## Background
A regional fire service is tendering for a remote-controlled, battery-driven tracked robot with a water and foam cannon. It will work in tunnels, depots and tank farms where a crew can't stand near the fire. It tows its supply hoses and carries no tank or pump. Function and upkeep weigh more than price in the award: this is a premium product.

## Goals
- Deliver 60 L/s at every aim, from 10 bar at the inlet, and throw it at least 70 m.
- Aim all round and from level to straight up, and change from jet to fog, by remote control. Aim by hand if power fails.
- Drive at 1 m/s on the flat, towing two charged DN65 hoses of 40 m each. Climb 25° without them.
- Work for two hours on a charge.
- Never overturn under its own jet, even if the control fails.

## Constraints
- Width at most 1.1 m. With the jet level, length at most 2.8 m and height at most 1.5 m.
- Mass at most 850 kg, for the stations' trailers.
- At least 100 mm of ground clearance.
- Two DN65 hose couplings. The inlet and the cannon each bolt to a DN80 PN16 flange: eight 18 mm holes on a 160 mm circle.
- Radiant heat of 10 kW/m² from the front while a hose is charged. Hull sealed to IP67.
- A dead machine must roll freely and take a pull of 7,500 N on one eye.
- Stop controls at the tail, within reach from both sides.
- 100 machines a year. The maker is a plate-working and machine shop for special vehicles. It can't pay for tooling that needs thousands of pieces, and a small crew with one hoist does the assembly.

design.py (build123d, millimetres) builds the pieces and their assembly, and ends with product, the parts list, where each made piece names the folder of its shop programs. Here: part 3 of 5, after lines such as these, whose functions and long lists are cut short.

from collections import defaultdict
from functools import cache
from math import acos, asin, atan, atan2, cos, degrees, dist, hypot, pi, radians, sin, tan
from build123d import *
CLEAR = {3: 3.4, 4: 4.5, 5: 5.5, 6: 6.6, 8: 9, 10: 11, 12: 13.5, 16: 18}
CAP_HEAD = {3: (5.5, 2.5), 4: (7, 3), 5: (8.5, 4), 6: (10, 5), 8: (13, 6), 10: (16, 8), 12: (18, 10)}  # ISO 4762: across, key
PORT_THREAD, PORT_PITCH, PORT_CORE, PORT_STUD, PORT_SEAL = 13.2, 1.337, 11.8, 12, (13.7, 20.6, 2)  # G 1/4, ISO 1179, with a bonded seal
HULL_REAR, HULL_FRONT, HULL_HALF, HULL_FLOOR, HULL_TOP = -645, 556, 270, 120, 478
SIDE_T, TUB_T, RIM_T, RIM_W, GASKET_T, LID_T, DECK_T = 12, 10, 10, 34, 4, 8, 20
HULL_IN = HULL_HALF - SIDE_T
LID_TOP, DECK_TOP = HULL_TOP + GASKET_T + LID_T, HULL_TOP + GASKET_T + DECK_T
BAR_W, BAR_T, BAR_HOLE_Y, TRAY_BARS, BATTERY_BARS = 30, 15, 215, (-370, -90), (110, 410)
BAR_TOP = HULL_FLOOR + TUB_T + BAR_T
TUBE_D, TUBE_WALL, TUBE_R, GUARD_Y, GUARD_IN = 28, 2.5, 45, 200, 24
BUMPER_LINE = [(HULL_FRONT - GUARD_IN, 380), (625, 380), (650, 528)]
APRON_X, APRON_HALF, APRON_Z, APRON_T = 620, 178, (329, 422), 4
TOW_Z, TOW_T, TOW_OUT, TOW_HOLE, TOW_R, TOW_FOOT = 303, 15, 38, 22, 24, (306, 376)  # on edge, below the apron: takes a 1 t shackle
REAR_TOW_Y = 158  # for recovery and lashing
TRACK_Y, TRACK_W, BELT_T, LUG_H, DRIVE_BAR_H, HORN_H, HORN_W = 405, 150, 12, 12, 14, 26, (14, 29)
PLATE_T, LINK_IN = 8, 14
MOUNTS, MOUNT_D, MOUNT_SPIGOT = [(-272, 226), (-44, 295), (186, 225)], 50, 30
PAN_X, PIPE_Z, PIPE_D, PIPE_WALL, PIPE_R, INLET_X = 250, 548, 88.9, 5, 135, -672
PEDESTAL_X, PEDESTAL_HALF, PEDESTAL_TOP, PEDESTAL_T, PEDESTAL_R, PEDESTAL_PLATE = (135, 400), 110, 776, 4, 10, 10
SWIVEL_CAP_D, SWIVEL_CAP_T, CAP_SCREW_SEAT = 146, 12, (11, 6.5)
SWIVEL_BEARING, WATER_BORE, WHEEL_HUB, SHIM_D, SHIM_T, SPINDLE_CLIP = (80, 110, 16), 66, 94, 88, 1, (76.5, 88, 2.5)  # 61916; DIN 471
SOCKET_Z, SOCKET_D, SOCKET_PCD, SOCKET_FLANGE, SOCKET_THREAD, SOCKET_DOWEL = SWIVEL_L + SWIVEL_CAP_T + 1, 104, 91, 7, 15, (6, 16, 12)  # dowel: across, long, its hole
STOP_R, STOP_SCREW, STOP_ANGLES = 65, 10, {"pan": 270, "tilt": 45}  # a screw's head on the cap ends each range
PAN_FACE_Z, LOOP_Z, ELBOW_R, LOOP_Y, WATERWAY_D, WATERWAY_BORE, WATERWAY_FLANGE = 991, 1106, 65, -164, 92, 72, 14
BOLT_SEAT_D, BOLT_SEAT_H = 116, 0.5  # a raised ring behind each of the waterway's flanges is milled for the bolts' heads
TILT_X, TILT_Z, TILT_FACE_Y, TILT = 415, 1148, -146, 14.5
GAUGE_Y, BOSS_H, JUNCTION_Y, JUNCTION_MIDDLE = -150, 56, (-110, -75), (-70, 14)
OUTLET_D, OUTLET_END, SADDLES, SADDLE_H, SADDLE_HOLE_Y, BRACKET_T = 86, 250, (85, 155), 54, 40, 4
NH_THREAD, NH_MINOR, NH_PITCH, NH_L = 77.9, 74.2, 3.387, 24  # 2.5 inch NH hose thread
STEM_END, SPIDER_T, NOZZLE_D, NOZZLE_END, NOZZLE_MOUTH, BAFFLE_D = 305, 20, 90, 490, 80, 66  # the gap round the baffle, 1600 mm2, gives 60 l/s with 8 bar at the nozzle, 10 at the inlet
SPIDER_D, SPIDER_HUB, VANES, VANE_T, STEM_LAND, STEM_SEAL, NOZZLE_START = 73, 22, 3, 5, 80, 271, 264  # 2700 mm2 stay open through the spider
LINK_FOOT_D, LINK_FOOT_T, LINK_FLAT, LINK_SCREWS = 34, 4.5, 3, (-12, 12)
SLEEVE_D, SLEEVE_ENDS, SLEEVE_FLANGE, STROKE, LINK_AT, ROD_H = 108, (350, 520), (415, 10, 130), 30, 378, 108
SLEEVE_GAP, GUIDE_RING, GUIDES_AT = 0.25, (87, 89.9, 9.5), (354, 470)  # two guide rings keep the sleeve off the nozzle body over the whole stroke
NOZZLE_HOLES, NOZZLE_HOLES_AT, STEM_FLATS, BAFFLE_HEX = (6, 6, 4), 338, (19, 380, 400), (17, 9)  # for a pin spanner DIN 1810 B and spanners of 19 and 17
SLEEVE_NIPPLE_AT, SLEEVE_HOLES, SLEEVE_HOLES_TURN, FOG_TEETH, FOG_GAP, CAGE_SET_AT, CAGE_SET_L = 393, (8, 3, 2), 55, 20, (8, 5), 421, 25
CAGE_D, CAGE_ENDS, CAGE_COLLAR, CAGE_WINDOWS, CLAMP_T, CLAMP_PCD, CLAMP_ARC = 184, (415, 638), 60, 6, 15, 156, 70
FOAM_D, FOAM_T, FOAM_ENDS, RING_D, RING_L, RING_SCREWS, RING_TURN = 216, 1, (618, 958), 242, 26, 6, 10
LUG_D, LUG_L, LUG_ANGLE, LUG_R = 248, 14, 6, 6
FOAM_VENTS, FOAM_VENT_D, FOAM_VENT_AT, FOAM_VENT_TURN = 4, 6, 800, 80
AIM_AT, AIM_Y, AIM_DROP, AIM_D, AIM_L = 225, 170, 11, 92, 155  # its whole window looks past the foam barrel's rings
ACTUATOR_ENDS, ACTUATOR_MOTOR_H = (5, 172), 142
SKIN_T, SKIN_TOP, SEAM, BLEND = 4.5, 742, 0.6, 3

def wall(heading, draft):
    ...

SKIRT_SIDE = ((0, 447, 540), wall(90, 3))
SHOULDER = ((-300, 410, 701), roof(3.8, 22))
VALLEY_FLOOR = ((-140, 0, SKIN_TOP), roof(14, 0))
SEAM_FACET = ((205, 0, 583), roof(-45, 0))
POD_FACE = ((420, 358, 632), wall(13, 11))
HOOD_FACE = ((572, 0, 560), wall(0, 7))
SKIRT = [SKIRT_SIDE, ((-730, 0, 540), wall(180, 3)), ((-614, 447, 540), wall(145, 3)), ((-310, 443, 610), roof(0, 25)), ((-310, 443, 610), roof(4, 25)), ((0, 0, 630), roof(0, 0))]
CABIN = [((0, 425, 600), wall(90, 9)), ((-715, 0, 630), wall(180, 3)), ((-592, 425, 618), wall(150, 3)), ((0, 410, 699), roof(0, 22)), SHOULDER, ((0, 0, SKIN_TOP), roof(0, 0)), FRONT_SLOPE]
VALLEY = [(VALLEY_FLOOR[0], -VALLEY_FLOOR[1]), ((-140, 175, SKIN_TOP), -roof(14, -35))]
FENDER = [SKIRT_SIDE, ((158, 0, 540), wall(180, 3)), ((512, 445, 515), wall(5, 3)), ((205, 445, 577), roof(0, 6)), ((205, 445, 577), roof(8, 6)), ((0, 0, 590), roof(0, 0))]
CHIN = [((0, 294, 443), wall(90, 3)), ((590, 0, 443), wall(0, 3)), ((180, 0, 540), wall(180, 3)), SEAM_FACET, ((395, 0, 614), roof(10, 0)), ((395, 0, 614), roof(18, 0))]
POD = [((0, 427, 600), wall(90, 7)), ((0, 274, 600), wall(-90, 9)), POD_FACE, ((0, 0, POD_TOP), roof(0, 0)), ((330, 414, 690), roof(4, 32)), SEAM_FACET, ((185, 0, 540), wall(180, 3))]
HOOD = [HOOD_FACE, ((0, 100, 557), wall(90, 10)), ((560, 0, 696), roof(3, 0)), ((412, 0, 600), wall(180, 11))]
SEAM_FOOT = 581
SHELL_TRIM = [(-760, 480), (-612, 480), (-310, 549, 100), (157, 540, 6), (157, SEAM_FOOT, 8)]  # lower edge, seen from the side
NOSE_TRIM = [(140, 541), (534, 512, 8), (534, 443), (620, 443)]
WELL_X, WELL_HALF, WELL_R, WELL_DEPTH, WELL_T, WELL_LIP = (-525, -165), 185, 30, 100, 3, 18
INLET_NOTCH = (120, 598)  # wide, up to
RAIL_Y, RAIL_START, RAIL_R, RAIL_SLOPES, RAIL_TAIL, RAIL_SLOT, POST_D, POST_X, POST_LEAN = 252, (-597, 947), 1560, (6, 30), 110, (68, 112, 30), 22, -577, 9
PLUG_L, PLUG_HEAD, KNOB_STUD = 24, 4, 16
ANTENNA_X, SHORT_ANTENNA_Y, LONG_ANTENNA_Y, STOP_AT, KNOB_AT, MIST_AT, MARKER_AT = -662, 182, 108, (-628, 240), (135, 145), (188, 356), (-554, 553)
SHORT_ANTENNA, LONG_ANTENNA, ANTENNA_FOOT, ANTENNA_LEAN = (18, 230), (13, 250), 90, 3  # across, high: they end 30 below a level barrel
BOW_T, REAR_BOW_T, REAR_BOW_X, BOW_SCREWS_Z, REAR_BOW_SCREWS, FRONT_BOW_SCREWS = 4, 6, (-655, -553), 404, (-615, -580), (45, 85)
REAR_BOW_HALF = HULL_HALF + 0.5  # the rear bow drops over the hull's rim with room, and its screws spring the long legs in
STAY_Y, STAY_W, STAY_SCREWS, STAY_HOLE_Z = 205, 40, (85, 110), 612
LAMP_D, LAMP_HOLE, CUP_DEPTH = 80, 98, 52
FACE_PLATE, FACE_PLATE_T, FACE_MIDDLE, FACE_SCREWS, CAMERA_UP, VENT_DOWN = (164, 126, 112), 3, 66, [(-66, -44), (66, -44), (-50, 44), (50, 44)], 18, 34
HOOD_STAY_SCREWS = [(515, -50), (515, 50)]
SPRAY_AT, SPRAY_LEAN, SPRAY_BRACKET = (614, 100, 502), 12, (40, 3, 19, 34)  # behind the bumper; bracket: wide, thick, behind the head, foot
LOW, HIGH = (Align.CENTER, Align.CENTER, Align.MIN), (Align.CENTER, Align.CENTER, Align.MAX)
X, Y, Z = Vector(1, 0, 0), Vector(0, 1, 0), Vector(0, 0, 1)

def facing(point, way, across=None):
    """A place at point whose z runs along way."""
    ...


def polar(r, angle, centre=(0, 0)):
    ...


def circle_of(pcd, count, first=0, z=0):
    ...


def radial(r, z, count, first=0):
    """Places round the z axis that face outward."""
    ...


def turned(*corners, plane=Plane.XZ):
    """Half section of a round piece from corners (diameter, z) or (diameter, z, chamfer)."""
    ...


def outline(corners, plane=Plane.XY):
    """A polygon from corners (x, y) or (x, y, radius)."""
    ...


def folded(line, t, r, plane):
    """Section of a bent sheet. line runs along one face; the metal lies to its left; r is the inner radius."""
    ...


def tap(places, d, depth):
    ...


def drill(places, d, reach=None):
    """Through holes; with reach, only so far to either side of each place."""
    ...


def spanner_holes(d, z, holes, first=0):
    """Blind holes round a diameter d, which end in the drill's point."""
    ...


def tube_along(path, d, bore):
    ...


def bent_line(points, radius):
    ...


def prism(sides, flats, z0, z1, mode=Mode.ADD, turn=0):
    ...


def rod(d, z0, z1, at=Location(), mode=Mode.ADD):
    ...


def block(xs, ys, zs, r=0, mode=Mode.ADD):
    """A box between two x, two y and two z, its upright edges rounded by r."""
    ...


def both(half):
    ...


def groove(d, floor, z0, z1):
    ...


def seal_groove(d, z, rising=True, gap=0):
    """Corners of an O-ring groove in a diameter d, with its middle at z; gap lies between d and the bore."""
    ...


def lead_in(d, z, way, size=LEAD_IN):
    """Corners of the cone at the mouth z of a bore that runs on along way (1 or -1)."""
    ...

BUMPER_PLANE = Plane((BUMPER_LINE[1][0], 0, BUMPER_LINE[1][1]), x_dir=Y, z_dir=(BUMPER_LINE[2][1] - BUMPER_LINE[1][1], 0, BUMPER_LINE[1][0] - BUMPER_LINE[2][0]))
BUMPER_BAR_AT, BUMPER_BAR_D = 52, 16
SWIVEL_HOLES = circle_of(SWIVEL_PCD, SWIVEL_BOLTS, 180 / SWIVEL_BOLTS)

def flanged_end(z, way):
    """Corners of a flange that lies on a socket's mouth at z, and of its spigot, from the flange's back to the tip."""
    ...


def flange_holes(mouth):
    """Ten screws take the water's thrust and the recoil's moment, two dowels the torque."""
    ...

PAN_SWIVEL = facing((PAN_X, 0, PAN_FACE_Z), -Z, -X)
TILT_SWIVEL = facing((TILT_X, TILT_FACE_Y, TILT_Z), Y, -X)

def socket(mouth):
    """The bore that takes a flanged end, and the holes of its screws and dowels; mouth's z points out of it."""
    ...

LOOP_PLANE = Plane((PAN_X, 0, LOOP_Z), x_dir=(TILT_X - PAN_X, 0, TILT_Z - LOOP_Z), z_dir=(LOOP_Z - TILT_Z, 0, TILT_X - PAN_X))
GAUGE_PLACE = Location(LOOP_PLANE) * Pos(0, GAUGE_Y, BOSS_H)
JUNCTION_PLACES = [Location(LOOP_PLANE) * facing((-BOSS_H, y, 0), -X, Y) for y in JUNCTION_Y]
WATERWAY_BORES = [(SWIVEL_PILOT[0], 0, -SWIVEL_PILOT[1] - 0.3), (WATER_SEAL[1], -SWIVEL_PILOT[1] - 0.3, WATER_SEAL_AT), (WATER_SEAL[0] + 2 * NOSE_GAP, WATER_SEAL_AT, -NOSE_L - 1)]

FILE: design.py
def waterway_path(beyond=0):
    """Up from the pan swivel, out to the right, and round into the tilt swivel."""
    rise, out = Vector(PAN_X, 0, LOOP_Z - ELBOW_R), Vector(PAN_X, -ELBOW_R, LOOP_Z)
    rear, front = Vector(PAN_X, LOOP_Y, LOOP_Z), Vector(TILT_X, LOOP_Y, TILT_Z)
    with BuildLine() as path:
        Line((PAN_X, 0, PAN_FACE_Z - beyond), rise)
        TangentArc(rise, out, tangent=Z)
        Line(out, rear)
        TangentArc(rear, front, tangent=-Y)
        Line(front, (TILT_X, TILT_FACE_Y + beyond, TILT_Z))
    return path.wire()


def waterway_body(stock=0):
    web, seat = BOLT_SEAT_H - WATERWAY_FLANGE, -WATERWAY_FLANGE - stock
    with BuildPart() as flange:
        revolve(turned((0, web), (BOLT_SEAT_D - 2 * BOLT_SEAT_H, web), (BOLT_SEAT_D + 2 * stock, seat), (SWIVEL_CAP_D, seat), (SWIVEL_CAP_D, 0), (0, 0)), Axis.Z)
    with BuildPart() as body:
        tube_along(waterway_path(), WATERWAY_D, 0)
        add([swivel * flange.part for swivel in (PAN_SWIVEL, TILT_SWIVEL)])
        for place, d in [(GAUGE_PLACE, 26)] + [(p, 20) for p in JUNCTION_PLACES]:
            with Locations(place):
                Cone(d / 2 + 2, d / 2, 20, align=HIGH)
    return body.part


@cache
def make_waterway():
    with BuildPart() as mouth:
        for bore, top, floor in WATERWAY_BORES:
            revolve(turned((0, top), *lead_in(bore, top, -1, 0.5), (bore, floor), (0, floor)), Axis.Z)
    with BuildPart() as waterway:
        add(waterway_body())
        add(Solid.sweep(Face(Wire.make_circle(WATERWAY_BORE / 2, Plane((PAN_X, 0, PAN_FACE_Z - 5)))), waterway_path(5)), mode=Mode.SUBTRACT)
        for swivel in (PAN_SWIVEL, TILT_SWIVEL):
            add(swivel * mouth.part, mode=Mode.SUBTRACT)
            drill([swivel * p for p in SWIVEL_HOLES], CLEAR[6], WATERWAY_FLANGE + 1)
        rod(PORT_THREAD, -26, 0, GAUGE_PLACE, Mode.SUBTRACT)
        tap(JUNCTION_PLACES, 6, 10)
    return waterway.part


NECK_Y = TILT_FACE_Y + SOCKET_Z
ELBOW_MOUTHS = [facing((0, NECK_Y, 0), -Y, X), facing((OUTLET_END, 0, 0), X, Y)]
SADDLE_HOLES = [(x, y) for x in SADDLES for y in both(SADDLE_HOLE_Y)]
BEND_R, STOP_LEDGE = 45, (37, STOP_R * sin(radians(STOP_ANGLES["tilt"])) - CAP_HEAD[STOP_SCREW][0] / 2)  # the stop screw meets one ledge with the jet level, the other with it upright


def elbow_path(beyond=0):
    return bent_line([(0, NECK_Y - beyond, 0), (0, 0, 0), (OUTLET_END + beyond, 0, 0)], BEND_R)


def elbow_body(stock=0):
    """x runs along the jet, y along the tilt axis; stock raises the saddles."""
    half, ledge = SOCKET_D / 2, STOP_LEDGE[1] + 2
    with BuildPart() as body:
        tube_along(elbow_path(), OUTLET_D, 0)
        revolve(turned((0, NECK_Y), (SOCKET_D, NECK_Y), (SOCKET_D, NECK_Y + 24), (0, NECK_Y + 36), plane=Plane.XY), Axis.Y)
        loft([outline([(-x, NECK_Y), (x, NECK_Y), (x, NECK_Y + y), (-x, NECK_Y + y)], Plane.XY.offset(z)) for x, y, z in ((half + 1.5, 18, 0), (half + 0.5, 16, ledge))])
        revolve(turned((0, OUTLET_END - 57), (OUTLET_D - 2, OUTLET_END - 57), (SOCKET_D, OUTLET_END - 36), (SOCKET_D, OUTLET_END), (0, OUTLET_END), plane=Plane((0, 0, 0), x_dir=Y, z_dir=-Z)), Axis.X)
        for x in SADDLES:
            with BuildSketch():
                with Locations((x, 0)):
                    RectangleRounded(22, 2 * SADDLE_HOLE_Y + 22, 6)
            extrude(amount=SADDLE_H + stock, taper=1.5)
    return body.part


def elbow_room(beyond):
    with BuildPart() as room:
        tube_along(elbow_path(beyond), WATER_BORE, 0)
    return room.part


@cache
def make_outlet_elbow():
    with BuildPart() as elbow:
        add(elbow_body())
        add(elbow_room(1), mode=Mode.SUBTRACT)
        for mouth in ELBOW_MOUTHS:
            socket(mouth)
        for s in (-1, 1):
            block(sorted((s * STOP_LEDGE[0], s * SOCKET_D * 0.6)), (NECK_Y, NECK_Y + 20), (STOP_LEDGE[1], SADDLE_H), mode=Mode.SUBTRACT)
        tap([(*p, SADDLE_H) for p in SADDLE_HOLES], 6, 14)
    return elbow.part


# ---------------------------------------------------------------- nozzle and foam barrel; z runs along the jet from the tilt axis, x points up
STEM_MOUTH, THREAD_RELIEF = facing((0, 0, OUTLET_END), Z, -Y), 6
STEM_SHOULDER = STEM_END - NH_L - THREAD_RELIEF


@cache
def make_nozzle_stem():
    start, relief, land = STEM_END - NH_L, NH_THREAD - 5, STEM_LAND - 0.08
    with BuildPart() as stem:
        revolve(turned(*flanged_end(OUTLET_END, -1)[::-1], (land, OUTLET_END + SOCKET_FLANGE), *seal_groove(land, STEM_SEAL), (land, STEM_SHOULDER, 0.5),
                       (relief, STEM_SHOULDER), (relief, start), (NH_THREAD, start), (NH_THREAD, STEM_END, 2.5), (WATER_BORE, STEM_END)), Axis.Z)
        flange_holes(STEM_MOUTH)
    return stem.part


def spider_windows():
    with BuildSketch() as windows:
        Circle(WATER_BORE / 2)
        Circle(SPIDER_HUB / 2, mode=Mode.SUBTRACT)
        with PolarLocations(WATER_BORE / 2, VANES):
            Rectangle(WATER_BORE, VANE_T, mode=Mode.SUBTRACT)
        fillet(windows.vertices(), 4.5)
    return windows.sketch


def spider_blank():
    return turned((12.1, 0), (SPIDER_D - 0.06, 0, 0.3), (SPIDER_D - 0.06, SPIDER_T, 0.5), (12.1, SPIDER_T))


@cache
def make_spider():
    """Its rim fits a seat in the nozzle body, which centres the baffle within 0.1; the stem clamps it there."""
    with BuildPart() as spider:
        revolve(spider_blank(), Axis.Z)
        extrude(spider_windows(), SPIDER_T, dir=Z, mode=Mode.SUBTRACT)
    return spider.part


NOZZLE_SEAL, NOZZLE_THREAD_AT, NOZZLE_OUTSIDE = NOZZLE_END - 70, STEM_SHOULDER + 3, NOZZLE_D - 2 * SLEEVE_GAP


def nozzle_section(thread):
    """thread: the diameter at which the hose thread is drawn. The seal's land lies before the thread, so that the O-ring never meets it."""
    seat, shoulder, outside = STEM_END + THREAD_RELIEF, STEM_END + SPIDER_T, NOZZLE_OUTSIDE
    rear, front = (groove(outside, GUIDE_RING[0], z - 0.1, z + GUIDE_RING[2] + 0.1) for z in GUIDES_AT)
    grooves = rear + seal_groove(outside, NOZZLE_SEAL, gap=SLEEVE_GAP) + front
    inside = [(SPIDER_D, seat + 1), (NH_MINOR, seat), (NH_THREAD, seat), (NH_THREAD, STEM_END), (thread, STEM_END), (thread, NOZZLE_THREAD_AT), (STEM_LAND, NOZZLE_THREAD_AT)]
    return turned(*lead_in(STEM_LAND, NOZZLE_START, 1)[::-1], (outside, NOZZLE_START, 1), *grooves, (outside, NOZZLE_END, 1), (NOZZLE_MOUTH, NOZZLE_END), (WATER_BORE, NOZZLE_END - 30),
                  (WATER_BORE, shoulder), (SPIDER_D, shoulder), *dict.fromkeys(inside))


@cache
def make_nozzle_body():
    with BuildPart() as body:
        revolve(nozzle_section(NH_THREAD), Axis.Z)
        spanner_holes(NOZZLE_OUTSIDE, NOZZLE_HOLES_AT, NOZZLE_HOLES)
    return body.part


BAFFLE_JOINT = NOZZLE_END - 36
BAFFLE_THREADS = [(STEM_END - 18, STEM_END + 1), (BAFFLE_JOINT + 20, BAFFLE_JOINT + 3)]  # M12, from the tip to the relief


def stem_blank():
    seat, ((tail, rear), (tip, front)) = STEM_END + SPIDER_T, BAFFLE_THREADS
    return turned((0, tail), (12, tail, 1), *groove(12, 9.4, rear, rear + 3), (12, seat), (SPIDER_HUB, seat, 0.5), (SPIDER_HUB, BAFFLE_JOINT, 0.5), (9.4, BAFFLE_JOINT), (9.4, front),
                  (12, front), (12, tip, 1), (0, tip))


@cache
def make_baffle_stem():
    """Held by its flats while the spider's nut is run on, before both go into the nozzle body."""
    flats, *span = STEM_FLATS
    with BuildPart() as stem:
        revolve(stem_blank(), Axis.Z)
        for xs in ((flats / 2, SPIDER_HUB), (-SPIDER_HUB, -flats / 2)):
            block(xs, both(SPIDER_HUB), span, mode=Mode.SUBTRACT)
    return stem.part


BAFFLE_FACE = NOZZLE_END + 5
BAFFLE_TIP = BAFFLE_FACE + BAFFLE_HEX[1]


def baffle_blank():
    with BuildPart() as head:
        revolve(turned((0, BAFFLE_JOINT), (SPIDER_HUB, BAFFLE_JOINT), (BAFFLE_D, NOZZLE_END), (BAFFLE_D, BAFFLE_FACE, 1), (20, BAFFLE_FACE), (20, BAFFLE_TIP, 2), (0, BAFFLE_TIP)), Axis.Z)
        tap([facing((0, 0, BAFFLE_JOINT), -Z)], 12, 24)
    return head.part


@cache
def make_baffle_head():
    """Tightened by the hexagon on its nose, against a socket on the spider's nut."""
    flats, high = BAFFLE_HEX
    with BuildPart() as head:
        add(baffle_blank())
        with BuildSketch(Plane.XY.offset(BAFFLE_FACE)):
            Circle(flats)
            RegularPolygon(flats / 2, 6, major_radius=False, mode=Mode.SUBTRACT)
        extrude(amount=high, mode=Mode.SUBTRACT)
    return head.part


LINK_SEAT = facing((SLEEVE_D / 2 - LINK_FLAT, 0, LINK_AT), X, Z)
LINK_HOLES = [Pos(x, 0) for x in LINK_SCREWS]
SLEEVE_NIPPLE = facing((0, SLEEVE_D / 2, SLEEVE_NIPPLE_AT), Y)


def sleeve_blank():
    (start, end), (at, t, d) = SLEEVE_ENDS, SLEEVE_FLANGE
    return turned(*lead_in(NOZZLE_D, start, 1)[::-1], (SLEEVE_D, start, 3), (SLEEVE_D, at), (d, at, 0.5), (d, at + t, 0.5), (SLEEVE_D, at + t), (SLEEVE_D, end, 1), (SLEEVE_D - 8, end), (NOZZLE_D, end - 8))


@cache
def make_pattern_sleeve():
    """Its hard-anodised bore rides on the two guide rings; the teeth round its mouth break the fog."""
    wide, deep = FOG_GAP
    with BuildPart() as sleeve:
        revolve(sleeve_blank(), Axis.Z)
        rod(LINK_FOOT_D + 1, 0, LINK_FLAT + 1, LINK_SEAT, Mode.SUBTRACT)
        drill([LINK_SEAT * p for p in LINK_HOLES], 5, 9)
        drill([SLEEVE_NIPPLE], 6, 12)
        spanner_holes(SLEEVE_D, SLEEVE_NIPPLE_AT, SLEEVE_HOLES, SLEEVE_HOLES_TURN)
        with Locations((0, 0, SLEEVE_ENDS[1])):
            with PolarLocations(SLEEVE_D / 2, FOG_TEETH):
                Box(SLEEVE_D - NOZZLE_D + 2, wide, deep, align=HIGH, mode=Mode.SUBTRACT)
    return sleeve.part


@cache
def make_sleeve_link():
    length = ROD_H - 6 - LINK_SEAT.position.X
    with BuildPart() as link:
        revolve(turned((0, 0), (LINK_FOOT_D, 0, 0.3), (LINK_FOOT_D, LINK_FOOT_T, 0.3), (14, LINK_FOOT_T, 0.5), (14, length, 0.5), (0, length)), Axis.Z)
        drill(LINK_HOLES, CLEAR[5])
        tap([(0, 0, length)], 6, 14)
    return link.part


CLAMP_TURNS = (0, 120, 240)
CLAMP_HOLES = [polar(CLAMP_PCD / 2, a) for a in both(22)]
RING_AT = (FOAM_ENDS[0] - 6, FOAM_ENDS[1] + 4 - RING_L)
RING_SCREW_AT = (RING_AT[0] + RING_L - LUG_L / 2, RING_AT[1] + LUG_L / 2)

CAGE_NECK, CAGE_THREADS = CAGE_ENDS[0] + CAGE_COLLAR, [Rot(0, 0, turn) * facing((*hole, CAGE_ENDS[0]), -Z) for turn in CLAMP_TURNS for hole in CLAMP_HOLES]
CAGE_SET_SCREWS = radial(SLEEVE_FLANGE[2] / 2 + CAGE_SET_L, CAGE_SET_AT, len(CLAMP_TURNS))  # they centre the cage on the sleeve's flange


def lug_gaps():
    """The arcs between a ring's lugs."""
    step = 360 / RING_SCREWS
    with BuildLine() as arcs:
        for k in range(RING_SCREWS):
            CenterArc((0, 0), RING_D / 2 + LUG_R, RING_TURN + k * step + LUG_ANGLE, step - 2 * LUG_ANGLE)
    return arcs.edges()


def ring_lugs(z0, z1, z):
    """Cuts a band down to the ring but for six lugs, each with a screw through ring and barrel."""
    with BuildSketch(Plane.XY.offset(z0)) as gaps:
        for arc in lug_gaps():
            SlotArc(arc, 2 * LUG_R)
    extrude(gaps.sketch, z1 - z0, dir=Z, mode=Mode.SUBTRACT)
    drill(radial(RING_D / 2 - 5, z, RING_SCREWS, RING_TURN), CLEAR[5], 12)


def cage_window():
    """One of the openings that let air in, on +x."""
    rear, front = CAGE_NECK + 18, RING_AT[0] - 16
    with BuildPart() as window:
        extrude(outline([(-27, rear, 12), (27, rear, 12), (39, front, 14), (-39, front, 14)], Plane.YZ.offset(56)), 70, dir=X)
    return window.part


@cache
def make_air_cage():
    (start, end), (_, flange_t, flange_d), ring = CAGE_ENDS, SLEEVE_FLANGE, RING_AT[0]
    with BuildPart() as cage:
        revolve(turned((flange_d + 0.4, start, 0.5), (CAGE_D, start, 3), (CAGE_D, start + 30), (CAGE_D - 8, start + 34), (CAGE_D - 8, CAGE_NECK - 3), (158, CAGE_NECK), (FOAM_D - 2, ring), (LUG_D, ring + 4),
                       (LUG_D, end, 1), (FOAM_D + 0.6, end, 1), (FOAM_D + 0.6, FOAM_ENDS[0]), (FOAM_D - 16, FOAM_ENDS[0]), (144, CAGE_NECK), (144, start + 30), (SLEEVE_D + 0.6, start + 26),
                       (SLEEVE_D + 0.6, start + flange_t), (flange_d + 0.4, start + flange_t)), Axis.Z)
        with PolarLocations(0, CAGE_WINDOWS, RING_TURN):
            add(cage_window(), mode=Mode.SUBTRACT)
        ring_lugs(ring, end, RING_SCREW_AT[0])
        tap(CAGE_THREADS, 6, 14)
        drill(CAGE_SET_SCREWS, 6, CAGE_SET_L + 1)
    return cage.part


@cache
def make_cage_clamp():
    with BuildPart() as clamp:
        revolve(turned((SLEEVE_D + 2, 0), (CAGE_D - 4, 0), (CAGE_D - 4, CLAMP_T), (SLEEVE_D + 2, CLAMP_T), plane=Plane.XZ.rotated((0, 0, -CLAMP_ARC / 2))), Axis.Z, CLAMP_ARC)
        fillet(clamp.edges().filter_by(Axis.Z), 8)
        drill(CLAMP_HOLES, CLEAR[6])
    return clamp.part


@cache
def make_foam_barrel():
    with BuildPart() as barrel:
        revolve(turned(*[(d, FOAM_ENDS[k]) for d, k in ((FOAM_D - 2 * FOAM_T, 0), (FOAM_D, 0), (FOAM_D, 1), (FOAM_D - 2 * FOAM_T, 1))]), Axis.Z)
        for z in RING_SCREW_AT:
            drill(radial(FOAM_D / 2, z, RING_SCREWS, RING_TURN), CLEAR[5], 5)
        drill(radial(FOAM_D / 2, FOAM_VENT_AT, FOAM_VENTS, FOAM_VENT_TURN), FOAM_VENT_D, 5)
    return barrel.part


def mouth_blank():
    start, end = RING_AT[1], RING_AT[1] + RING_L
    return turned((FOAM_D + 0.6, start, 1), (LUG_D, start, 1), (LUG_D, start + LUG_L), (RING_D, start + LUG_L), (RING_D, end, 5), (FOAM_D - 2, end, 1), (FOAM_D - 2, FOAM_ENDS[1]), (FOAM_D + 0.6, FOAM_ENDS[1]))


@cache
def make_mouth_ring():
    with BuildPart() as ring:
        revolve(mouth_blank(), Axis.Z)
        ring_lugs(RING_AT[1], RING_AT[1] + LUG_L, RING_SCREW_AT[1])
    return ring.part


ACTUATOR_FOOT = SADDLE_H + BRACKET_T


@cache
def make_actuator():
    """Linear actuator: motor above, screw below, gear case at the front."""
    rear, front = ACTUATOR_ENDS
    with BuildPart() as case:
        block((ACTUATOR_FOOT, ACTUATOR_FOOT + 8), both(SADDLE_HOLE_Y + 10), (SADDLES[0] - 14, SADDLES[1] + 14))
        block((ACTUATOR_FOOT, ROD_H + 16), both(27), (45, front - 10), 4)
        rod(58, rear + 10, front - 10, Pos(ACTUATOR_MOTOR_H, 0))
        block((ACTUATOR_MOTOR_H + 14, ACTUATOR_MOTOR_H + 32), both(30), (rear + 30, front - 40), 5)
        block((ROD_H + 4, ACTUATOR_MOTOR_H + 35), both(33), (rear, rear + 38), 9)
        block((ROD_H - 24, ACTUATOR_MOTOR_H + 35), both(33), (front - 55, front), 9)
        for z in range(rear + 48, front - 60, 14):  # ribs over the motor
            block((ACTUATOR_MOTOR_H + 12, ACTUATOR_MOTOR_H + 35), both(33), (z, z + 6), 5)
        block((ROD_H - 14, ACTUATOR_MOTOR_H + 25), both(36), (front - 50, front - 40), 2)  # the gear case's joint
        rod(22.1, 60, front, Pos(ROD_H, 0), Mode.SUBTRACT)
        drill([facing((ACTUATOR_FOOT, y, x), X) for x, y in SADDLE_HOLES], CLEAR[6], 9)
    return case.part


@cache
def make_actuator_head():
    front = ACTUATOR_ENDS[1]
    with BuildPart() as head:
        block((ROD_H - 28, ACTUATOR_MOTOR_H + 26), both(34), (front, front + 14), 8)
        rod(40, front + 14, front + 48, Pos(ROD_H, 0))
        rod(28, front + 48, LINK_AT - STROKE - 20, Pos(ROD_H, 0))
        rod(22.1, front, LINK_AT, Pos(ROD_H, 0), Mode.SUBTRACT)
    return head.part


@cache
def make_actuator_rod():
    with BuildPart() as part:
        rod(22, 60 + STROKE, LINK_AT - 16, Pos(ROD_H, 0))
        block((ROD_H - 6, ROD_H + 6), both(9), (LINK_AT - 16, LINK_AT + 11))
        drill([facing((ROD_H, 0, LINK_AT), X)], CLEAR[6])
    return part.part


AIM_FOOT = -AIM_D / 2 - 8
AIM_SEAT = AIM_FOOT - AIM_DROP
AIM_SCREWS = [(z, AIM_Y) for z in (AIM_AT + 20, AIM_AT + 85)]


@cache
def make_aim_bracket():
    """Lies under the actuator's foot, runs down beside the outlet tube and out under the aiming camera."""
    start, web, end, down = SADDLES[0] - 14, SADDLES[0] + 15, AIM_SCREWS[1][0] + 15, SADDLE_HOLE_Y + 19
    foot, top = SADDLES[1] + 14, SADDLE_H + 2 * BRACKET_T
    side_view = [(top, start), (SADDLE_H - 12, start), (SADDLE_H - 24, web), (0, web), (AIM_SEAT + 12, AIM_AT), (AIM_SEAT - 12, AIM_AT), (AIM_SEAT - 12, end), (AIM_SEAT + 16, end), (SADDLE_H - 12, foot), (top, foot)]
    with BuildPart() as bracket:
        line = [(AIM_SEAT - BRACKET_T, AIM_Y + 25), (AIM_SEAT - BRACKET_T, down), (SADDLE_H, down), (SADDLE_H, -SADDLE_HOLE_Y - 10)]
        extrude(folded(line, BRACKET_T, BRACKET_T, Plane.XY.offset(start)), end - start, dir=Z)
        extrude(outline(side_view, Plane.XZ), 2 * AIM_Y, both=True, mode=Mode.INTERSECT)
        drill([facing((SADDLE_H, y, x), X) for x, y in SADDLE_HOLES], CLEAR[6], 9)
        drill([facing((AIM_SEAT, y, z), X) for z, y in AIM_SCREWS], CLEAR[6], 9)
    return bracket.part


@cache
def make_aim_camera():
    """Flameproof camera in a stainless can, with a foot below and a gland behind."""
    with BuildPart() as camera:
        revolve(turned((0, -26), (20, -26, 2), (20, -12), (26, -12), (26, 0), (AIM_D - 6, 0, 4), (AIM_D - 6, AIM_L - 24), (AIM_D, AIM_L - 24), (AIM_D, AIM_L, 1), (AIM_D - 8, AIM_L), (AIM_D - 8, AIM_L - 6), (0, AIM_L - 6)), Axis.Z)
        block((AIM_FOOT, -30), both(24), (6, AIM_L - 30), 3)
        for z in (46, 64):  # two clamp bands, each with its lock on top
            rod(AIM_D - 4, z, z + 10)
            block((36, AIM_D / 2 + 5), both(12), (z - 1, z + 11), 3)
        tap([facing((AIM_FOOT, 0, z - AIM_AT), -X) for z, _ in AIM_SCREWS], 6, 10)
    return camera.part


@cache
def make_aim_window():
    with BuildPart() as window:
        revolve(turned((0, 0), (AIM_D - 8, 0), (AIM_D - 8, 7, 1), (56, 7), (50, 3), (0, 3)), Axis.Z)
    return window.part


CABLE_TIES = [(facing((406, -232, 1066), (1, 0.1, 0.3)), "pan"), (facing((494, -204, 1122), (0.5, 0.25, 1)), "pan"), (facing((532, -160, 1252), (0.6, -0.05, -1)), "tilt")]


@cache
def make_cable_tie(d):
    with BuildPart() as tie:
        revolve(turned((d, -2.4), (d + 2.6, -2.4), (d + 2.6, 2.4), (d, 2.4)), Axis.Z)
        block((d / 2 + 0.5, d / 2 + 6), both(4), both(4), 1)
    return tie.part


@cache
def make_gauge():
    with BuildPart() as gauge:
        revolve(turned((0, -10), (PORT_THREAD, -10), (PORT_THREAD, 0), (16, 0), (16, 30), (60, 30, 4), (60, 52), (66, 52), (66, 60, 2), (56, 60), (56, 57), (0, 57)), Axis.Z)
        prism(6, 18, 0, 12)
    return gauge.part


JUNCTION, JUNCTION_AT = (110, 84, 55), Location(LOOP_PLANE) * facing((-BOSS_H, *JUNCTION_MIDDLE), -X, Y)


@cache
def make_junction_box():
    """Screwed through two wells in its lid."""
    with BuildPart() as box:
        block(both(JUNCTION[0] / 2), both(JUNCTION[1] / 2), (0, JUNCTION[2] - 12), 8)
        block(both(JUNCTION[0] / 2 - 1), both(JUNCTION[1] / 2 - 1), (0, JUNCTION[2]), 7)
        for place in JUNCTION_PLACES:
            rod(CLEAR[6], 0, 8, JUNCTION_AT.inverse() * place, Mode.SUBTRACT)
            rod(12, 8, JUNCTION[2], JUNCTION_AT.inverse() * place, Mode.SUBTRACT)
    return box.part


# ---------------------------------------------------------------- bodywork
def hewn(facets, radius, inset, both_sides=True):
    """The solid behind the facets, its edges rounded by radius, less inset all round."""
    mirrored = [((p[0], -p[1], p[2]), Vector(n.X, -n.Y, n.Z)) for p, n in facets if abs(n.Y) > 1e-9]
    with BuildPart() as core:
        block((-900, 700), both(500), (380, 900))
        for point, normal in facets + mirrored * both_sides:
            split(bisect_by=Plane(Vector(point) - normal * radius, z_dir=normal), keep=Keep.BOTTOM)
        offset(amount=radius - inset, kind=Kind.ARC)
    return core.part


def creases(shape):
    """The edges at which two faces meet at an angle."""
    normals = defaultdict(list)
    for face in shape.faces():
        for edge in face.edges():
            normals[edge].append(face.normal_at(edge @ 0.5))
    return [edge for edge, ways in normals.items() if ways[0].get_angle(ways[-1]) > 3]


@cache
def shell_form(inset):
    end = Plane((600, 0, SKIN_TOP), z_dir=wall(0, 8))
    with BuildPart() as form:
        add(hewn(CABIN, 14, inset))
        add(hewn(VALLEY, 12, -inset), mode=Mode.SUBTRACT)
        split(bisect_by=end, keep=Keep.BOTTOM)
        fillet([e for e in creases(form.part) if (e @ 0.5).Z > 680 and (e @ 0.5).X < 400], 20 - inset)
        add(hewn(SKIRT, 12, inset))
        split(bisect_by=end, keep=Keep.BOTTOM)
        fillet([e for e in creases(form.part) if (e @ 0.5).X < 200 and 500 < (e @ 0.5).Z < 640], 2 * BLEND + inset)
    return form.part


@cache
def nose_form(inset):
    with BuildPart() as form:
        pod = hewn(POD, 13, inset, False)
        add([hewn(FENDER, 9, inset), hewn(CHIN, 24, inset), pod, mirror(pod, Plane.XZ, mode=Mode.PRIVATE), hewn(HOOD, 10, inset)])
        fillet([e for e in creases(form.part) if (e @ 0.5).Z > NOSE_TRIM[-1][1]], BLEND + inset)
    return form.part


def height(facet, x, y=0, under=0):
    """The z of a roof facet, or of a face that lies under it by so much."""
    (px, py, pz), n = facet
    return pz - (n.X * (x - px) + n.Y * (abs(y) - py) + under) / n.Z


def on_facet(facet, point, side):
    """A place on a facet, nearest to point, whose z faces outward and whose x is level."""
    origin, n = Vector(facet[0]), facet[1]
    spot = Vector(point) - n * n.dot(Vector(point) - origin)
    way = Vector(n.X, side * n.Y, n.Z)
    return facing((spot.X, side * spot.Y, spot.Z), way, Z.cross(way))


MIST_PLACES = [on_facet(SHOULDER, (*MIST_AT, height(SHOULDER, *MIST_AT)), s) for s in (-1, 1)]
MARKER_PLACES = [on_facet(SKIRT_SIDE, (MARKER_AT[0], 447, MARKER_AT[1]), s) for s in (-1, 1)]
KNOB_PLACES = [on_facet(VALLEY_FLOOR, (*KNOB_AT, height(VALLEY_FLOOR, *KNOB_AT)), s) for s in (-1, 1)]
LAMP_PLACES = [on_facet(POD_FACE, POD_FACE[0], s) for s in (-1, 1)]
FACE_PLACE = on_facet(HOOD_FACE, HOOD_FACE[0], 1) * Pos(0, FACE_MIDDLE)
STAY_PLACES = [on_facet(SEAM_FACET, (SEAM_FACET[0][0] + STAY_HOLE_Z - SEAM_FACET[0][2], STAY_Y, STAY_HOLE_Z), s) for s in (-1, 1)]
ANTENNA_HOLES = [(ANTENNA_X, s * y) for y in (SHORT_ANTENNA_Y, LONG_ANTENNA_Y) for s in (-1, 1)]
STOP_HOLES, POST_HOLES = [(STOP_AT[0], y) for y in both(STOP_AT[1])], [(POST_X, y) for y in both(RAIL_Y)]
SEAM_X = SEAM_FACET[0][0] - SEAM_FACET[0][2] - SEAM * 2 ** 0.5  # the red shell ends on x = z + SEAM_X
SHELL_SIDE = SHELL_TRIM + [(SEAM_FOOT + SEAM_X, SEAM_FOOT), (800 + SEAM_X, 800), (SHELL_TRIM[0][0], 800)]
NOSE_SIDE = NOSE_TRIM + [(NOSE_TRIM[-1][0], 800), (NOSE_TRIM[0][0], 800)]
PEDESTAL_GAP = 1.5


def top_holes(z, post_d):
    """Antennas and stop buttons clamp the shell to the steel bow under it, and the rails' posts stand on that bow."""
    for holes, d in ((ANTENNA_HOLES, 16.5), (STOP_HOLES, 22.5), (POST_HOLES, post_d)):
        drill([(*p, z) for p in holes], d, 12)


@cache
def make_red_shell():
    with BuildPart() as shell:
        add(shell_form(0))
        add(shell_form(SKIN_T), mode=Mode.SUBTRACT)
        extrude(outline(SHELL_SIDE, Plane.XZ), 500, both=True, mode=Mode.INTERSECT)
        block(WELL_X, both(WELL_HALF), (700, 760), WELL_R, Mode.SUBTRACT)
        block((PEDESTAL_X[0] - 8, 400), both(PEDESTAL_HALF + PEDESTAL_GAP + 1), (600, 760), 8, Mode.SUBTRACT)
        block((-760, -690), both(INLET_NOTCH[0] / 2), (400, INLET_NOTCH[1]), mode=Mode.SUBTRACT)
        with BuildSketch(Plane.XY.offset(680)):
            with Locations(*[(RAIL_SLOT[0], y) for y in both(RAIL_Y)]):
                SlotOverall(*RAIL_SLOT[1:])
        extrude(amount=70, mode=Mode.SUBTRACT)
        top_holes(SKIN_TOP, POST_D + 3)
        for places, d in ((MIST_PLACES, 16.5), (MARKER_PLACES, 44), (KNOB_PLACES, CLEAR[8])):
            drill(places, d, 8)
    return shell.part


CAMERA_HOLE, VENT_HOLES = 54, [(x, -VENT_DOWN) for x in both(20)]


def face_holes(screw, reach):
    drill([FACE_PLACE * Pos(0, CAMERA_UP)], CAMERA_HOLE, reach)
    drill([FACE_PLACE * Pos(*p) for p in VENT_HOLES], 30, reach)
    drill([FACE_PLACE * Pos(*p) for p in FACE_SCREWS], screw, reach)


@cache
def make_white_nose():
    with BuildPart() as nose:
        add(nose_form(0))
        add(nose_form(SKIN_T), mode=Mode.SUBTRACT)
        extrude(outline(NOSE_SIDE, Plane.XZ), 500, both=True, mode=Mode.INTERSECT)
        block((100, PEDESTAL_X[1] + PEDESTAL_GAP), both(PEDESTAL_HALF + PEDESTAL_GAP), (500, 760), PEDESTAL_R + PEDESTAL_T + PEDESTAL_GAP, Mode.SUBTRACT)
        drill(LAMP_PLACES, LAMP_HOLE, 8)
        drill(STAY_PLACES, CLEAR[6], 8)
        face_holes(CLEAR[5], 8)
    return nose.part


WELL_TOP = SKIN_TOP - SKIN_T


def well_form(inset):
    """The stowage well as it stands on its mould, floor up."""
    length = WELL_X[1] - WELL_X[0]
    with BuildPart() as form:
        with BuildSketch(Plane.XY.offset(-10)):
            RectangleRounded(length + 2 * (WELL_T - inset), 2 * (WELL_HALF + WELL_T - inset), WELL_R + WELL_T - inset)
        extrude(amount=WELL_DEPTH + 10 - inset, taper=4)
        fillet(form.edges().group_by(Axis.Z)[-1], 14 - inset)
        block(both(length / 2 + 30), both(WELL_HALF + 30), (-20, WELL_T - inset))
    return form.part


@cache
def make_well():
    with BuildPart() as well:
        add(well_form(0))
        add(well_form(WELL_T), mode=Mode.SUBTRACT)
        block(both((WELL_X[1] - WELL_X[0]) / 2 + WELL_LIP), both(WELL_HALF + WELL_LIP), (0, WELL_DEPTH + 1), mode=Mode.INTERSECT)
        drill([(0, 0)], 12)  # drain
    return well.part


RAIL_CENTRE = polar(-RAIL_R, 90 - RAIL_SLOPES[0], RAIL_START)
RAIL_BEND_END = polar(RAIL_R, 90 - RAIL_SLOPES[1], RAIL_CENTRE)
RAIL_END = polar(RAIL_TAIL, -RAIL_SLOPES[1], RAIL_BEND_END)
RAIL_WAY = Vector(cos(radians(RAIL_SLOPES[1])), 0, -sin(radians(RAIL_SLOPES[1])))
POST_WAY = Vector(sin(radians(POST_LEAN)), 0, cos(radians(POST_LEAN)))
POST_L = (RAIL_R - hypot(POST_X - RAIL_CENTRE[0], WELL_TOP - RAIL_CENTRE[1]))
POST_HEAD = facing(Vector(POST_X, 0, WELL_TOP) + POST_WAY * POST_L, POST_WAY)


def in_side_view(point, y=0):
    return Vector(point[0], y, point[1])


@cache
def make_handrail():
    with BuildPart() as rail:
        with BuildLine() as path:
            ThreePointArc(*[in_side_view(polar(RAIL_R, 90 - a, RAIL_CENTRE)) for a in (RAIL_SLOPES[0], sum(RAIL_SLOPES) / 2, RAIL_SLOPES[1])])
            Line(in_side_view(RAIL_BEND_END), in_side_view(RAIL_END))
        tube_along(path.wire(), TUBE_D, TUBE_D - 2 * TUBE_WALL)
        rod(POST_D + 0.3, -TUBE_D, 0, POST_HEAD, Mode.SUBTRACT)
    return rail.part


@cache
def make_rail_post():
    """z runs up the post; its foot is cut level."""
    foot = Rot(0, -POST_LEAN, 0)
    with BuildPart() as post:
        rod(POST_D, -10, POST_L - 1)
        split(bisect_by=Plane(foot))
        tap([foot * Rot(180, 0, 0)], 10, 16)
    return post.part


@cache
def make_rail_plug():
    bore = TUBE_D - 2 * TUBE_WALL - 0.3
    with BuildPart() as part:
        revolve(turned((0, -PLUG_L), (bore, -PLUG_L, 1), (bore, 0), (TUBE_D, 0), (TUBE_D, PLUG_HEAD, 0.5), (0, PLUG_HEAD)), Axis.Z)
        tap([(0, 0, PLUG_HEAD)], 8, 16)
    return part.part


@cache
def make_rail_cap():
    bore = TUBE_D - 2 * TUBE_WALL - 0.5
    with BuildPart() as cap:
        revolve(turned((0, -8), (bore, -8, 1), (bore, 0), (TUBE_D, 0), (TUBE_D, 5, 3), (0, 5)), Axis.Z)
    return cap.part


@cache
def make_rear_bow():
    out, low = REAR_BOW_HALF + REAR_BOW_T, BOW_SCREWS_Z - 16
    with BuildPart() as bow:
        extrude(folded([(out, low), (out, WELL_TOP), (-out, WELL_TOP), (-out, low)], REAR_BOW_T, REAR_BOW_T + 2, Plane.YZ.offset(REAR_BOW_X[0])), REAR_BOW_X[1] - REAR_BOW_X[0], dir=X)
        tongue = [(REAR_BOW_X[0], -240), (REAR_BOW_X[0], 240), (ANTENNA_X - 20, 200, 6), (ANTENNA_X - 20, -200, 6)]
        extrude(outline(tongue, Plane.XY.offset(WELL_TOP - REAR_BOW_T)), REAR_BOW_T, dir=Z)
        top_holes(WELL_TOP, CLEAR[10])
        drill([facing((x, 0, BOW_SCREWS_Z), Y) for x in REAR_BOW_SCREWS], CLEAR[8])
    return bow.part


BOW_PLANE = Plane(in_side_view(RAIL_END) + RAIL_WAY * PLUG_HEAD, x_dir=Y, z_dir=RAIL_WAY)  # the front bow's rear face; y runs up it
BOW_FOOT, BOW_EAR, BOW_TAB = -208, 13, (128, 162)


@cache
def make_front_bow():
    """A sloping cross plate: the rails end on it, two tabs carry the shell, two cheeks lap the hull's sides."""
    up, side = BOW_PLANE.y_dir, HULL_HALF
    floor = Vector(VALLEY_FLOOR[0]) - VALLEY_FLOOR[1] * SKIN_T
    knee = (floor - BOW_PLANE.origin).dot(VALLEY_FLOOR[1]) / up.dot(VALLEY_FLOOR[1])
    shoulder, inner, cheek_top = knee - 22, side - BOW_T, -60
    spot = lambda v, w=0: tuple(BOW_PLANE.origin + up * v + RAIL_WAY * w)[::2]
    with BuildPart() as bow:
        half = [(60, BOW_FOOT), (inner, BOW_FOOT), (inner, BOW_EAR, 10), (RAIL_Y - 16, BOW_EAR, 10), (RAIL_Y - 50, shoulder), (60, shoulder)]
        arch = [(-60, BOW_FOOT + 130, 25), (60, BOW_FOOT + 130, 25)]
        extrude(outline(half[:-1] + [(-p[0], *p[1:]) for p in half[-2::-1]] + arch, BOW_PLANE), BOW_T, dir=RAIL_WAY)
        tip = KNOB_AT[0] + 18
        for s in (-1, 1):
            line = [(tip, height(VALLEY_FLOOR, tip, 0, SKIN_T)), spot(knee), spot(shoulder)]
            extrude(folded(line, BOW_T, BOW_T, Plane.XZ.offset(-s * BOW_TAB[0])), BOW_TAB[1] - BOW_TAB[0], dir=Y * s)
            across = Plane(BOW_PLANE.origin + up * BOW_FOOT, x_dir=Y * s, z_dir=-up * s)  # x outward, y forward
            extrude(folded([(inner - 5, 0), (side + BOW_T, 0), (side + BOW_T, 20)], BOW_T, BOW_T, across), cheek_top - BOW_FOOT, dir=up)
            low = BOW_SCREWS_Z - 16
            cheek = [spot(BOW_FOOT, 20), (FRONT_BOW_SCREWS[0] - 18, low, 8), (FRONT_BOW_SCREWS[1] + 20, low, 8), spot(cheek_top, 20)]
            extrude(outline(cheek, Plane.XZ.offset(-s * side)), BOW_T, dir=Y * s)
        drill([Location(BOW_PLANE) * Pos(y, 0) for y in both(RAIL_Y)], CLEAR[8], 6)
        drill(KNOB_PLACES, CLEAR[8], 12)
        drill([facing((x, 0, BOW_SCREWS_Z), Y) for x in FRONT_BOW_SCREWS], CLEAR[8])
    return bow.part


@cache
def make_nose_stay():
    under = SEAM_FACET[0][0] - SEAM_FACET[0][2] + SKIN_T * 2 ** 0.5  # the nose's inner face lies on x = z + under
    deck, top = DECK_TOP + BOW_T, STAY_HOLE_Z + 6
    with BuildPart() as stay:
        extrude(folded([(top + under, top), (545 + under + 40, 545 + 40), (545 + under + 40, deck), (STAY_SCREWS[0] - 14, deck)], BOW_T, BOW_T, Plane.XZ), STAY_W / 2, both=True)
        drill([Pos(0, -STAY_Y) * STAY_PLACES[1]], CLEAR[6], 12)
        drill([(x, 0, deck) for x in STAY_SCREWS], CLEAR[6], 6)
    return stay.part


@cache
def make_hood_stay():
    top, low = [(FACE_PLACE * Pos(0, v, -SKIN_T)).position for v in (FACE_PLATE[2] / 2 - 2, -FACE_MIDDLE - 20)]
    foot = low.X + (low.Z - DECK_TOP) * tan(radians(7))
    with BuildPart() as stay:
        extrude(folded([(HOOD_STAY_SCREWS[0][0] - 14, DECK_TOP), (foot, DECK_TOP), (top.X, top.Z)], BOW_T, BOW_T, Plane.XZ), FACE_PLATE[0] / 2 - 6, both=True)
        for s in (-1, 1):
            corner = [(s * (FACE_PLATE[0] / 2), -10), (s * (FACE_PLATE[1] / 2 - 6), 60), (s * 100, 60)]
            extrude(outline(corner, Plane(FACE_PLACE)), 12, both=True, mode=Mode.SUBTRACT)
        face_holes(CLEAR[5], 12)
        drill([(*p, DECK_TOP) for p in HOOD_STAY_SCREWS], CLEAR[6], 6)
    return stay.part


@cache
def make_face_plate():
    low, top, high = (v / 2 for v in FACE_PLATE)
    with BuildPart() as plate:
        extrude(outline([(-low, -high, 10), (low, -high, 10), (top, high, 10), (-top, high, 10)]), FACE_PLATE_T)
        drill([(0, CAMERA_UP)], 40.5)
        drill(FACE_SCREWS, CLEAR[5])
        with BuildSketch():
            with Locations((0, -VENT_DOWN)):
                with GridLocations(0, 8, 1, 3):
                    SlotOverall(76, 4)
        extrude(amount=FACE_PLATE_T, mode=Mode.SUBTRACT)
    return plate.part


@cache
def make_drive_camera():
    with BuildPart() as camera:
        revolve(turned((0, -70), (36, -70, 3), (36, -18), (40, -18), (40, 0), (58, 0), (58, 6, 2), (42, 6), (42, 1), (0, 1)), Axis.Z)
    return camera.part


@cache
def make_lens(d):
    with BuildPart() as lens:
        revolve(turned((0, 0), (d, 0), (d, 3), (0.6 * d, 3), (0.45 * d, 6), (0, 7)), Axis.Z)
    return lens.part


@cache
def make_lamp_cup():
    body = LAMP_HOLE - 1
    with BuildPart() as cup:
        revolve(turned((CLEAR[8], -CUP_DEPTH), (LAMP_D + 4, -CUP_DEPTH, 4), (LAMP_D + 6, -20), (body, -6), (body, 0), (body + 8, 0), (body + 7, 2), (body - 2, 2), (LAMP_D + 1, -18), (LAMP_D + 1, 8 - CUP_DEPTH),
                       (LAMP_D - 8, 4 - CUP_DEPTH), (CLEAR[8], 4 - CUP_DEPTH)), Axis.Z)
        drill([(0, -24)], 12)
    return cup.part


LAMP_H, LAMP_LENS = 36, 40


@cache
def make_headlamp():
    """A ring of LEDs round a projector lens, on an M8 stud."""
    with BuildPart() as lamp:
        revolve(turned((0, -14), (8, -14), (8, 0), (LAMP_D - 14, 0), (LAMP_D, 10), (LAMP_D, LAMP_H, 1), (LAMP_D - 8, LAMP_H), (LAMP_D - 10, LAMP_H - 5), (LAMP_LENS + 4, LAMP_H - 5), (LAMP_LENS + 4, LAMP_H - 2),
                       (LAMP_LENS, LAMP_H - 2), (LAMP_LENS, LAMP_H - 7), (0, LAMP_H - 7)), Axis.Z)
        with Locations(*circle_of(57, 10, 0, LAMP_H - 5)):
            Cone(4.5, 2.5, 3, align=LOW)
    return lamp.part


@cache
def make_marker_lamp():
    with BuildPart() as lamp:
        revolve(turned((0, -22), (40, -22, 2), (44, -8), (44, 0), (58, 0), (54, 3), (40, 3), (34, -5), (0, -5)), Axis.Z)
    return lamp.part


@cache
def make_mist_head():
    with BuildPart() as head:
        revolve(turned((4, -24), (12, -24), (12, -14), (16, -14), (16, 0), (34, 0), (34, 4, 2), (16, 6), (16, 10, 1), (8, 10), (4, 6)), Axis.Z)
    return head.part


@cache
def make_shell_knob():
    with BuildPart() as knob:
        revolve(turned((0, -KNOB_STUD), (8, -KNOB_STUD, 1), (8, -3), (6.2, -3), (6.2, 0), (38, 0, 1), (34, 44, 6), (0, 44)), Axis.Z)
    return knob.part


@cache
def make_stop_button():
    with BuildPart() as button:
        revolve(turned((0, -55), (20, -55), (20, -20), (22, -20), (22, 0), (29, 0), (29, 6), (40, 8), (40, 15), (30, 20), (0, 22)), Axis.Z)
    return button.part


@cache
def make_antenna(d, top):
    """A raked rod on a spring foot, with an M16 bulkhead thread."""
    low, high = ANTENNA_FOOT, ANTENNA_FOOT + 20
    coils = [corner for z in range(14, low - 10, 8) for corner in ((d + 1, z), (d + 1, z + 5), (d - 3, z + 6.5))]
    with BuildPart() as antenna:
        with BuildPart(mode=Mode.PRIVATE) as whip:
            revolve(turned((0, 6), (d + 1, 6), *coils[1:], (d - 2, low), (d - 2, high), (d, high), (d, top - 18), (d + 3, top - 18), (d + 3, top, 2), (0, top)), Axis.Z)
        add(Rot(0, -ANTENNA_LEAN, 0) * whip.part)
        revolve(turned((0, -24), (16, -24), (16, 0), (26, 0), (26, 11, 2), (0, 11)), Axis.Z)
    return antenna.part


# ---------------------------------------------------------------- assembly: where each copy stands, what it moves with and how it gets there
places, bodies = defaultdict(list), defaultdict(list, hull=[])
order, joins, joints, stops, followers, loops, couples, springs, drives, wheels = ([] for _ in range(10))
SIDES = {-1: "right", 1: "left"}
SCREW_NAMES = {"cap": "Cap screw", "button": "Button screw", "hex": "Bolt", "set": "Set screw"}
HERE = Location()


def xyz(vector):
    return [round(v, 4) for v in Vector(vector)]


def way_of(place):
    return Plane(place).z_dir


def put(piece, at, body="hull"):
    places[piece].append(at)
    bodies[body].append(f"{piece}-{len(places[piece])}")
    return bodies[body][-1]


def step(steps, copies, way, travel, **more):
    steps.append({"put": list(copies), "from": xyz(way), "travel": travel, **more} if steps else {"put": list(copies)})
    return copies


def fit(steps, piece, at, way, travel, body="hull", **more):
    """One copy, or one at each of several places, brought in from the same side."""
    copies = step(steps, [put(piece, p, body) for p in (at if isinstance(at, list) else [at])], way, travel, **more)
    return copies if isinstance(at, list) else copies[0]


def drive_in(steps, piece, ats, travel, body="hull"):
    """Copies that each come in along their own z."""
    by_way = defaultdict(list)
    for at in ats:
        by_way[tuple(xyz(way_of(at)))].append(at)
    return [copy for way, group in by_way.items() for copy in fit(steps, piece, group, way, travel, body)]


def lead_along(steps, piece, ats, *moves):
    """Copies that come in by several straight moves, given from their place outward."""
    steps.append({"put": [put(piece, at) for at in ats], "path": [xyz(move) for move in moves]})


def screws(steps, kind, d, length, ats, body="hull"):
    return drive_in(steps, f"{SCREW_NAMES[kind]} M{d}x{length}", ats, length + 1, body)


def bolts_aside(steps, d, length, ats, aside, reach, body="hull"):
    """Hexagon bolts that are brought in from the side, then turned home with a spanner."""
    for at in ats:
        steps.append({"put": [put(f"Bolt M{d}x{length}", at, body)], "path": [xyz(way_of(at) * (length + 0.5)), xyz(aside(at.position).normalized() * reach)]})


def bearing(steps, number, at, way, travel, inner, outer, shaft=None, hub=None):
    rings = step(steps, [put(f"Bearing {number} inner ring", at, inner), put(f"Bearing {number} outer ring", at, outer)], way, travel)
    if shaft:
        join("press", shaft, rings[0])
    if hub:
        join("press", hub, rings[1])


def mount(steps, name, group, way, travel, **more):
    steps.append({"group": name, "steps": group})
    steps.append({"put": ["@" + name], **(more or {"from": xyz(way), "travel": travel})})


def join(how, copy, *others):
    joins.extend([copy, other, how] for other in others)


def with_weld_nuts(steps, piece, at, d, seats, way, travel):
    """A bow or stay, with a nut welded behind each of these places on the skin."""
    group = []
    plate = fit(group, piece, at, Z, 0)
    join("weld", plate, *drive_in(group, f"Weld nut M{d}", [seat * Pos(0, 0, -SKIN_T - BOW_T) * Rot(180, 0, 0) for seat in seats], 10))
    mount(steps, plate.lower(), group, way, travel)


def stretch_on(copy, ring):
    join("press", copy, ring)  # an O-ring is stretched into its groove


def hinge(name, on, at, axis, **more):
    joints.append({"name": name, "type": "hinge", "on": on, "moves": name, "at": xyz(at), "axis": xyz(axis), **more})


def upright(point, y, t):
    """For a plate drawn in side view, which lies from y to y + t."""
    return Location(Plane((point[0], max(y, y + t), point[1]), x_dir=X, z_dir=-Y))


def track_plate(s, w, t=PLATE_T, point=(0, 0)):
    return upright(point, s * (TRACK_Y + w), s * t)


def across(s, point, w, out=1):
    """On an axle or pin of side s, at w; z points outward, or inward if out is -1."""
    return facing(in_side_view(point, s * (TRACK_Y + w)), Y * (s * out), X)


def build_hull():
    """MIG-welded in a jig, then powder coated."""
    tub = fit(order, "Hull tub", HERE, Z, 0)
    sides = [fit(order, "Hull side", upright((0, 0), s * HULL_IN, s * SIDE_T), Y * s, 30) for s in SIDES]
    join("weld", tub, *sides, *fit(order, "Floor bar", [Pos(x, 0, BAR_TOP - BAR_T) for x in TRAY_BARS + BATTERY_BARS], Z, 400))
    join("weld", tub, fit(order, "Bow plate", facing((HULL_FRONT - TUB_T, 0, BUMPER_LINE[0][1]), -X, Y), -X, 40))
    join("weld", fit(order, "Hull rim", Pos(0, 0, HULL_TOP - RIM_T), Z, 30), tub, *sides)
    for s, side in zip(SIDES, sides):
        join("weld", side, *fit(order, "Frame post", [across(s, p, HULL_HALF - TRACK_Y) for p in MOUNTS], Y * s, 20))
    eyes = [fit(order, "Tow eye", facing((x, y, 0), way.cross(Z), way) * Pos(0, 0, -TOW_T / 2), way, 30) for x, y, way in [(HULL_FRONT, 0, X)] + [(HULL_REAR, y, -X) for y in both(REAR_TOW_Y)]]
    join("weld", tub, *eyes, fit(order, "Apron", HERE, X, 70), fit(order, "Rear guard", HERE, -X, 40))
    group, plane = [], Location(BUMPER_PLANE)
    hoop = fit(group, "Bumper", HERE, X, 0)
    bar = fit(group, "Bumper bar", plane * Pos(0, BUMPER_BAR_AT) * Rot(0, 90, 0), BUMPER_PLANE.z_dir, 40)
    plate = fit(group, "Bumper plate", plane * Pos(0, 0, -APRON_T / 2), BUMPER_PLANE.z_dir, 40)
    join("weld", hoop, tub, bar, plate)
    join("weld", plate, *fit(group, "Spray bracket", [Pos(0, y) for y in both(SPRAY_AT[1])], -BUMPER_PLANE.z_dir, 40))
    mount(order, "bumper", group, X, 60)
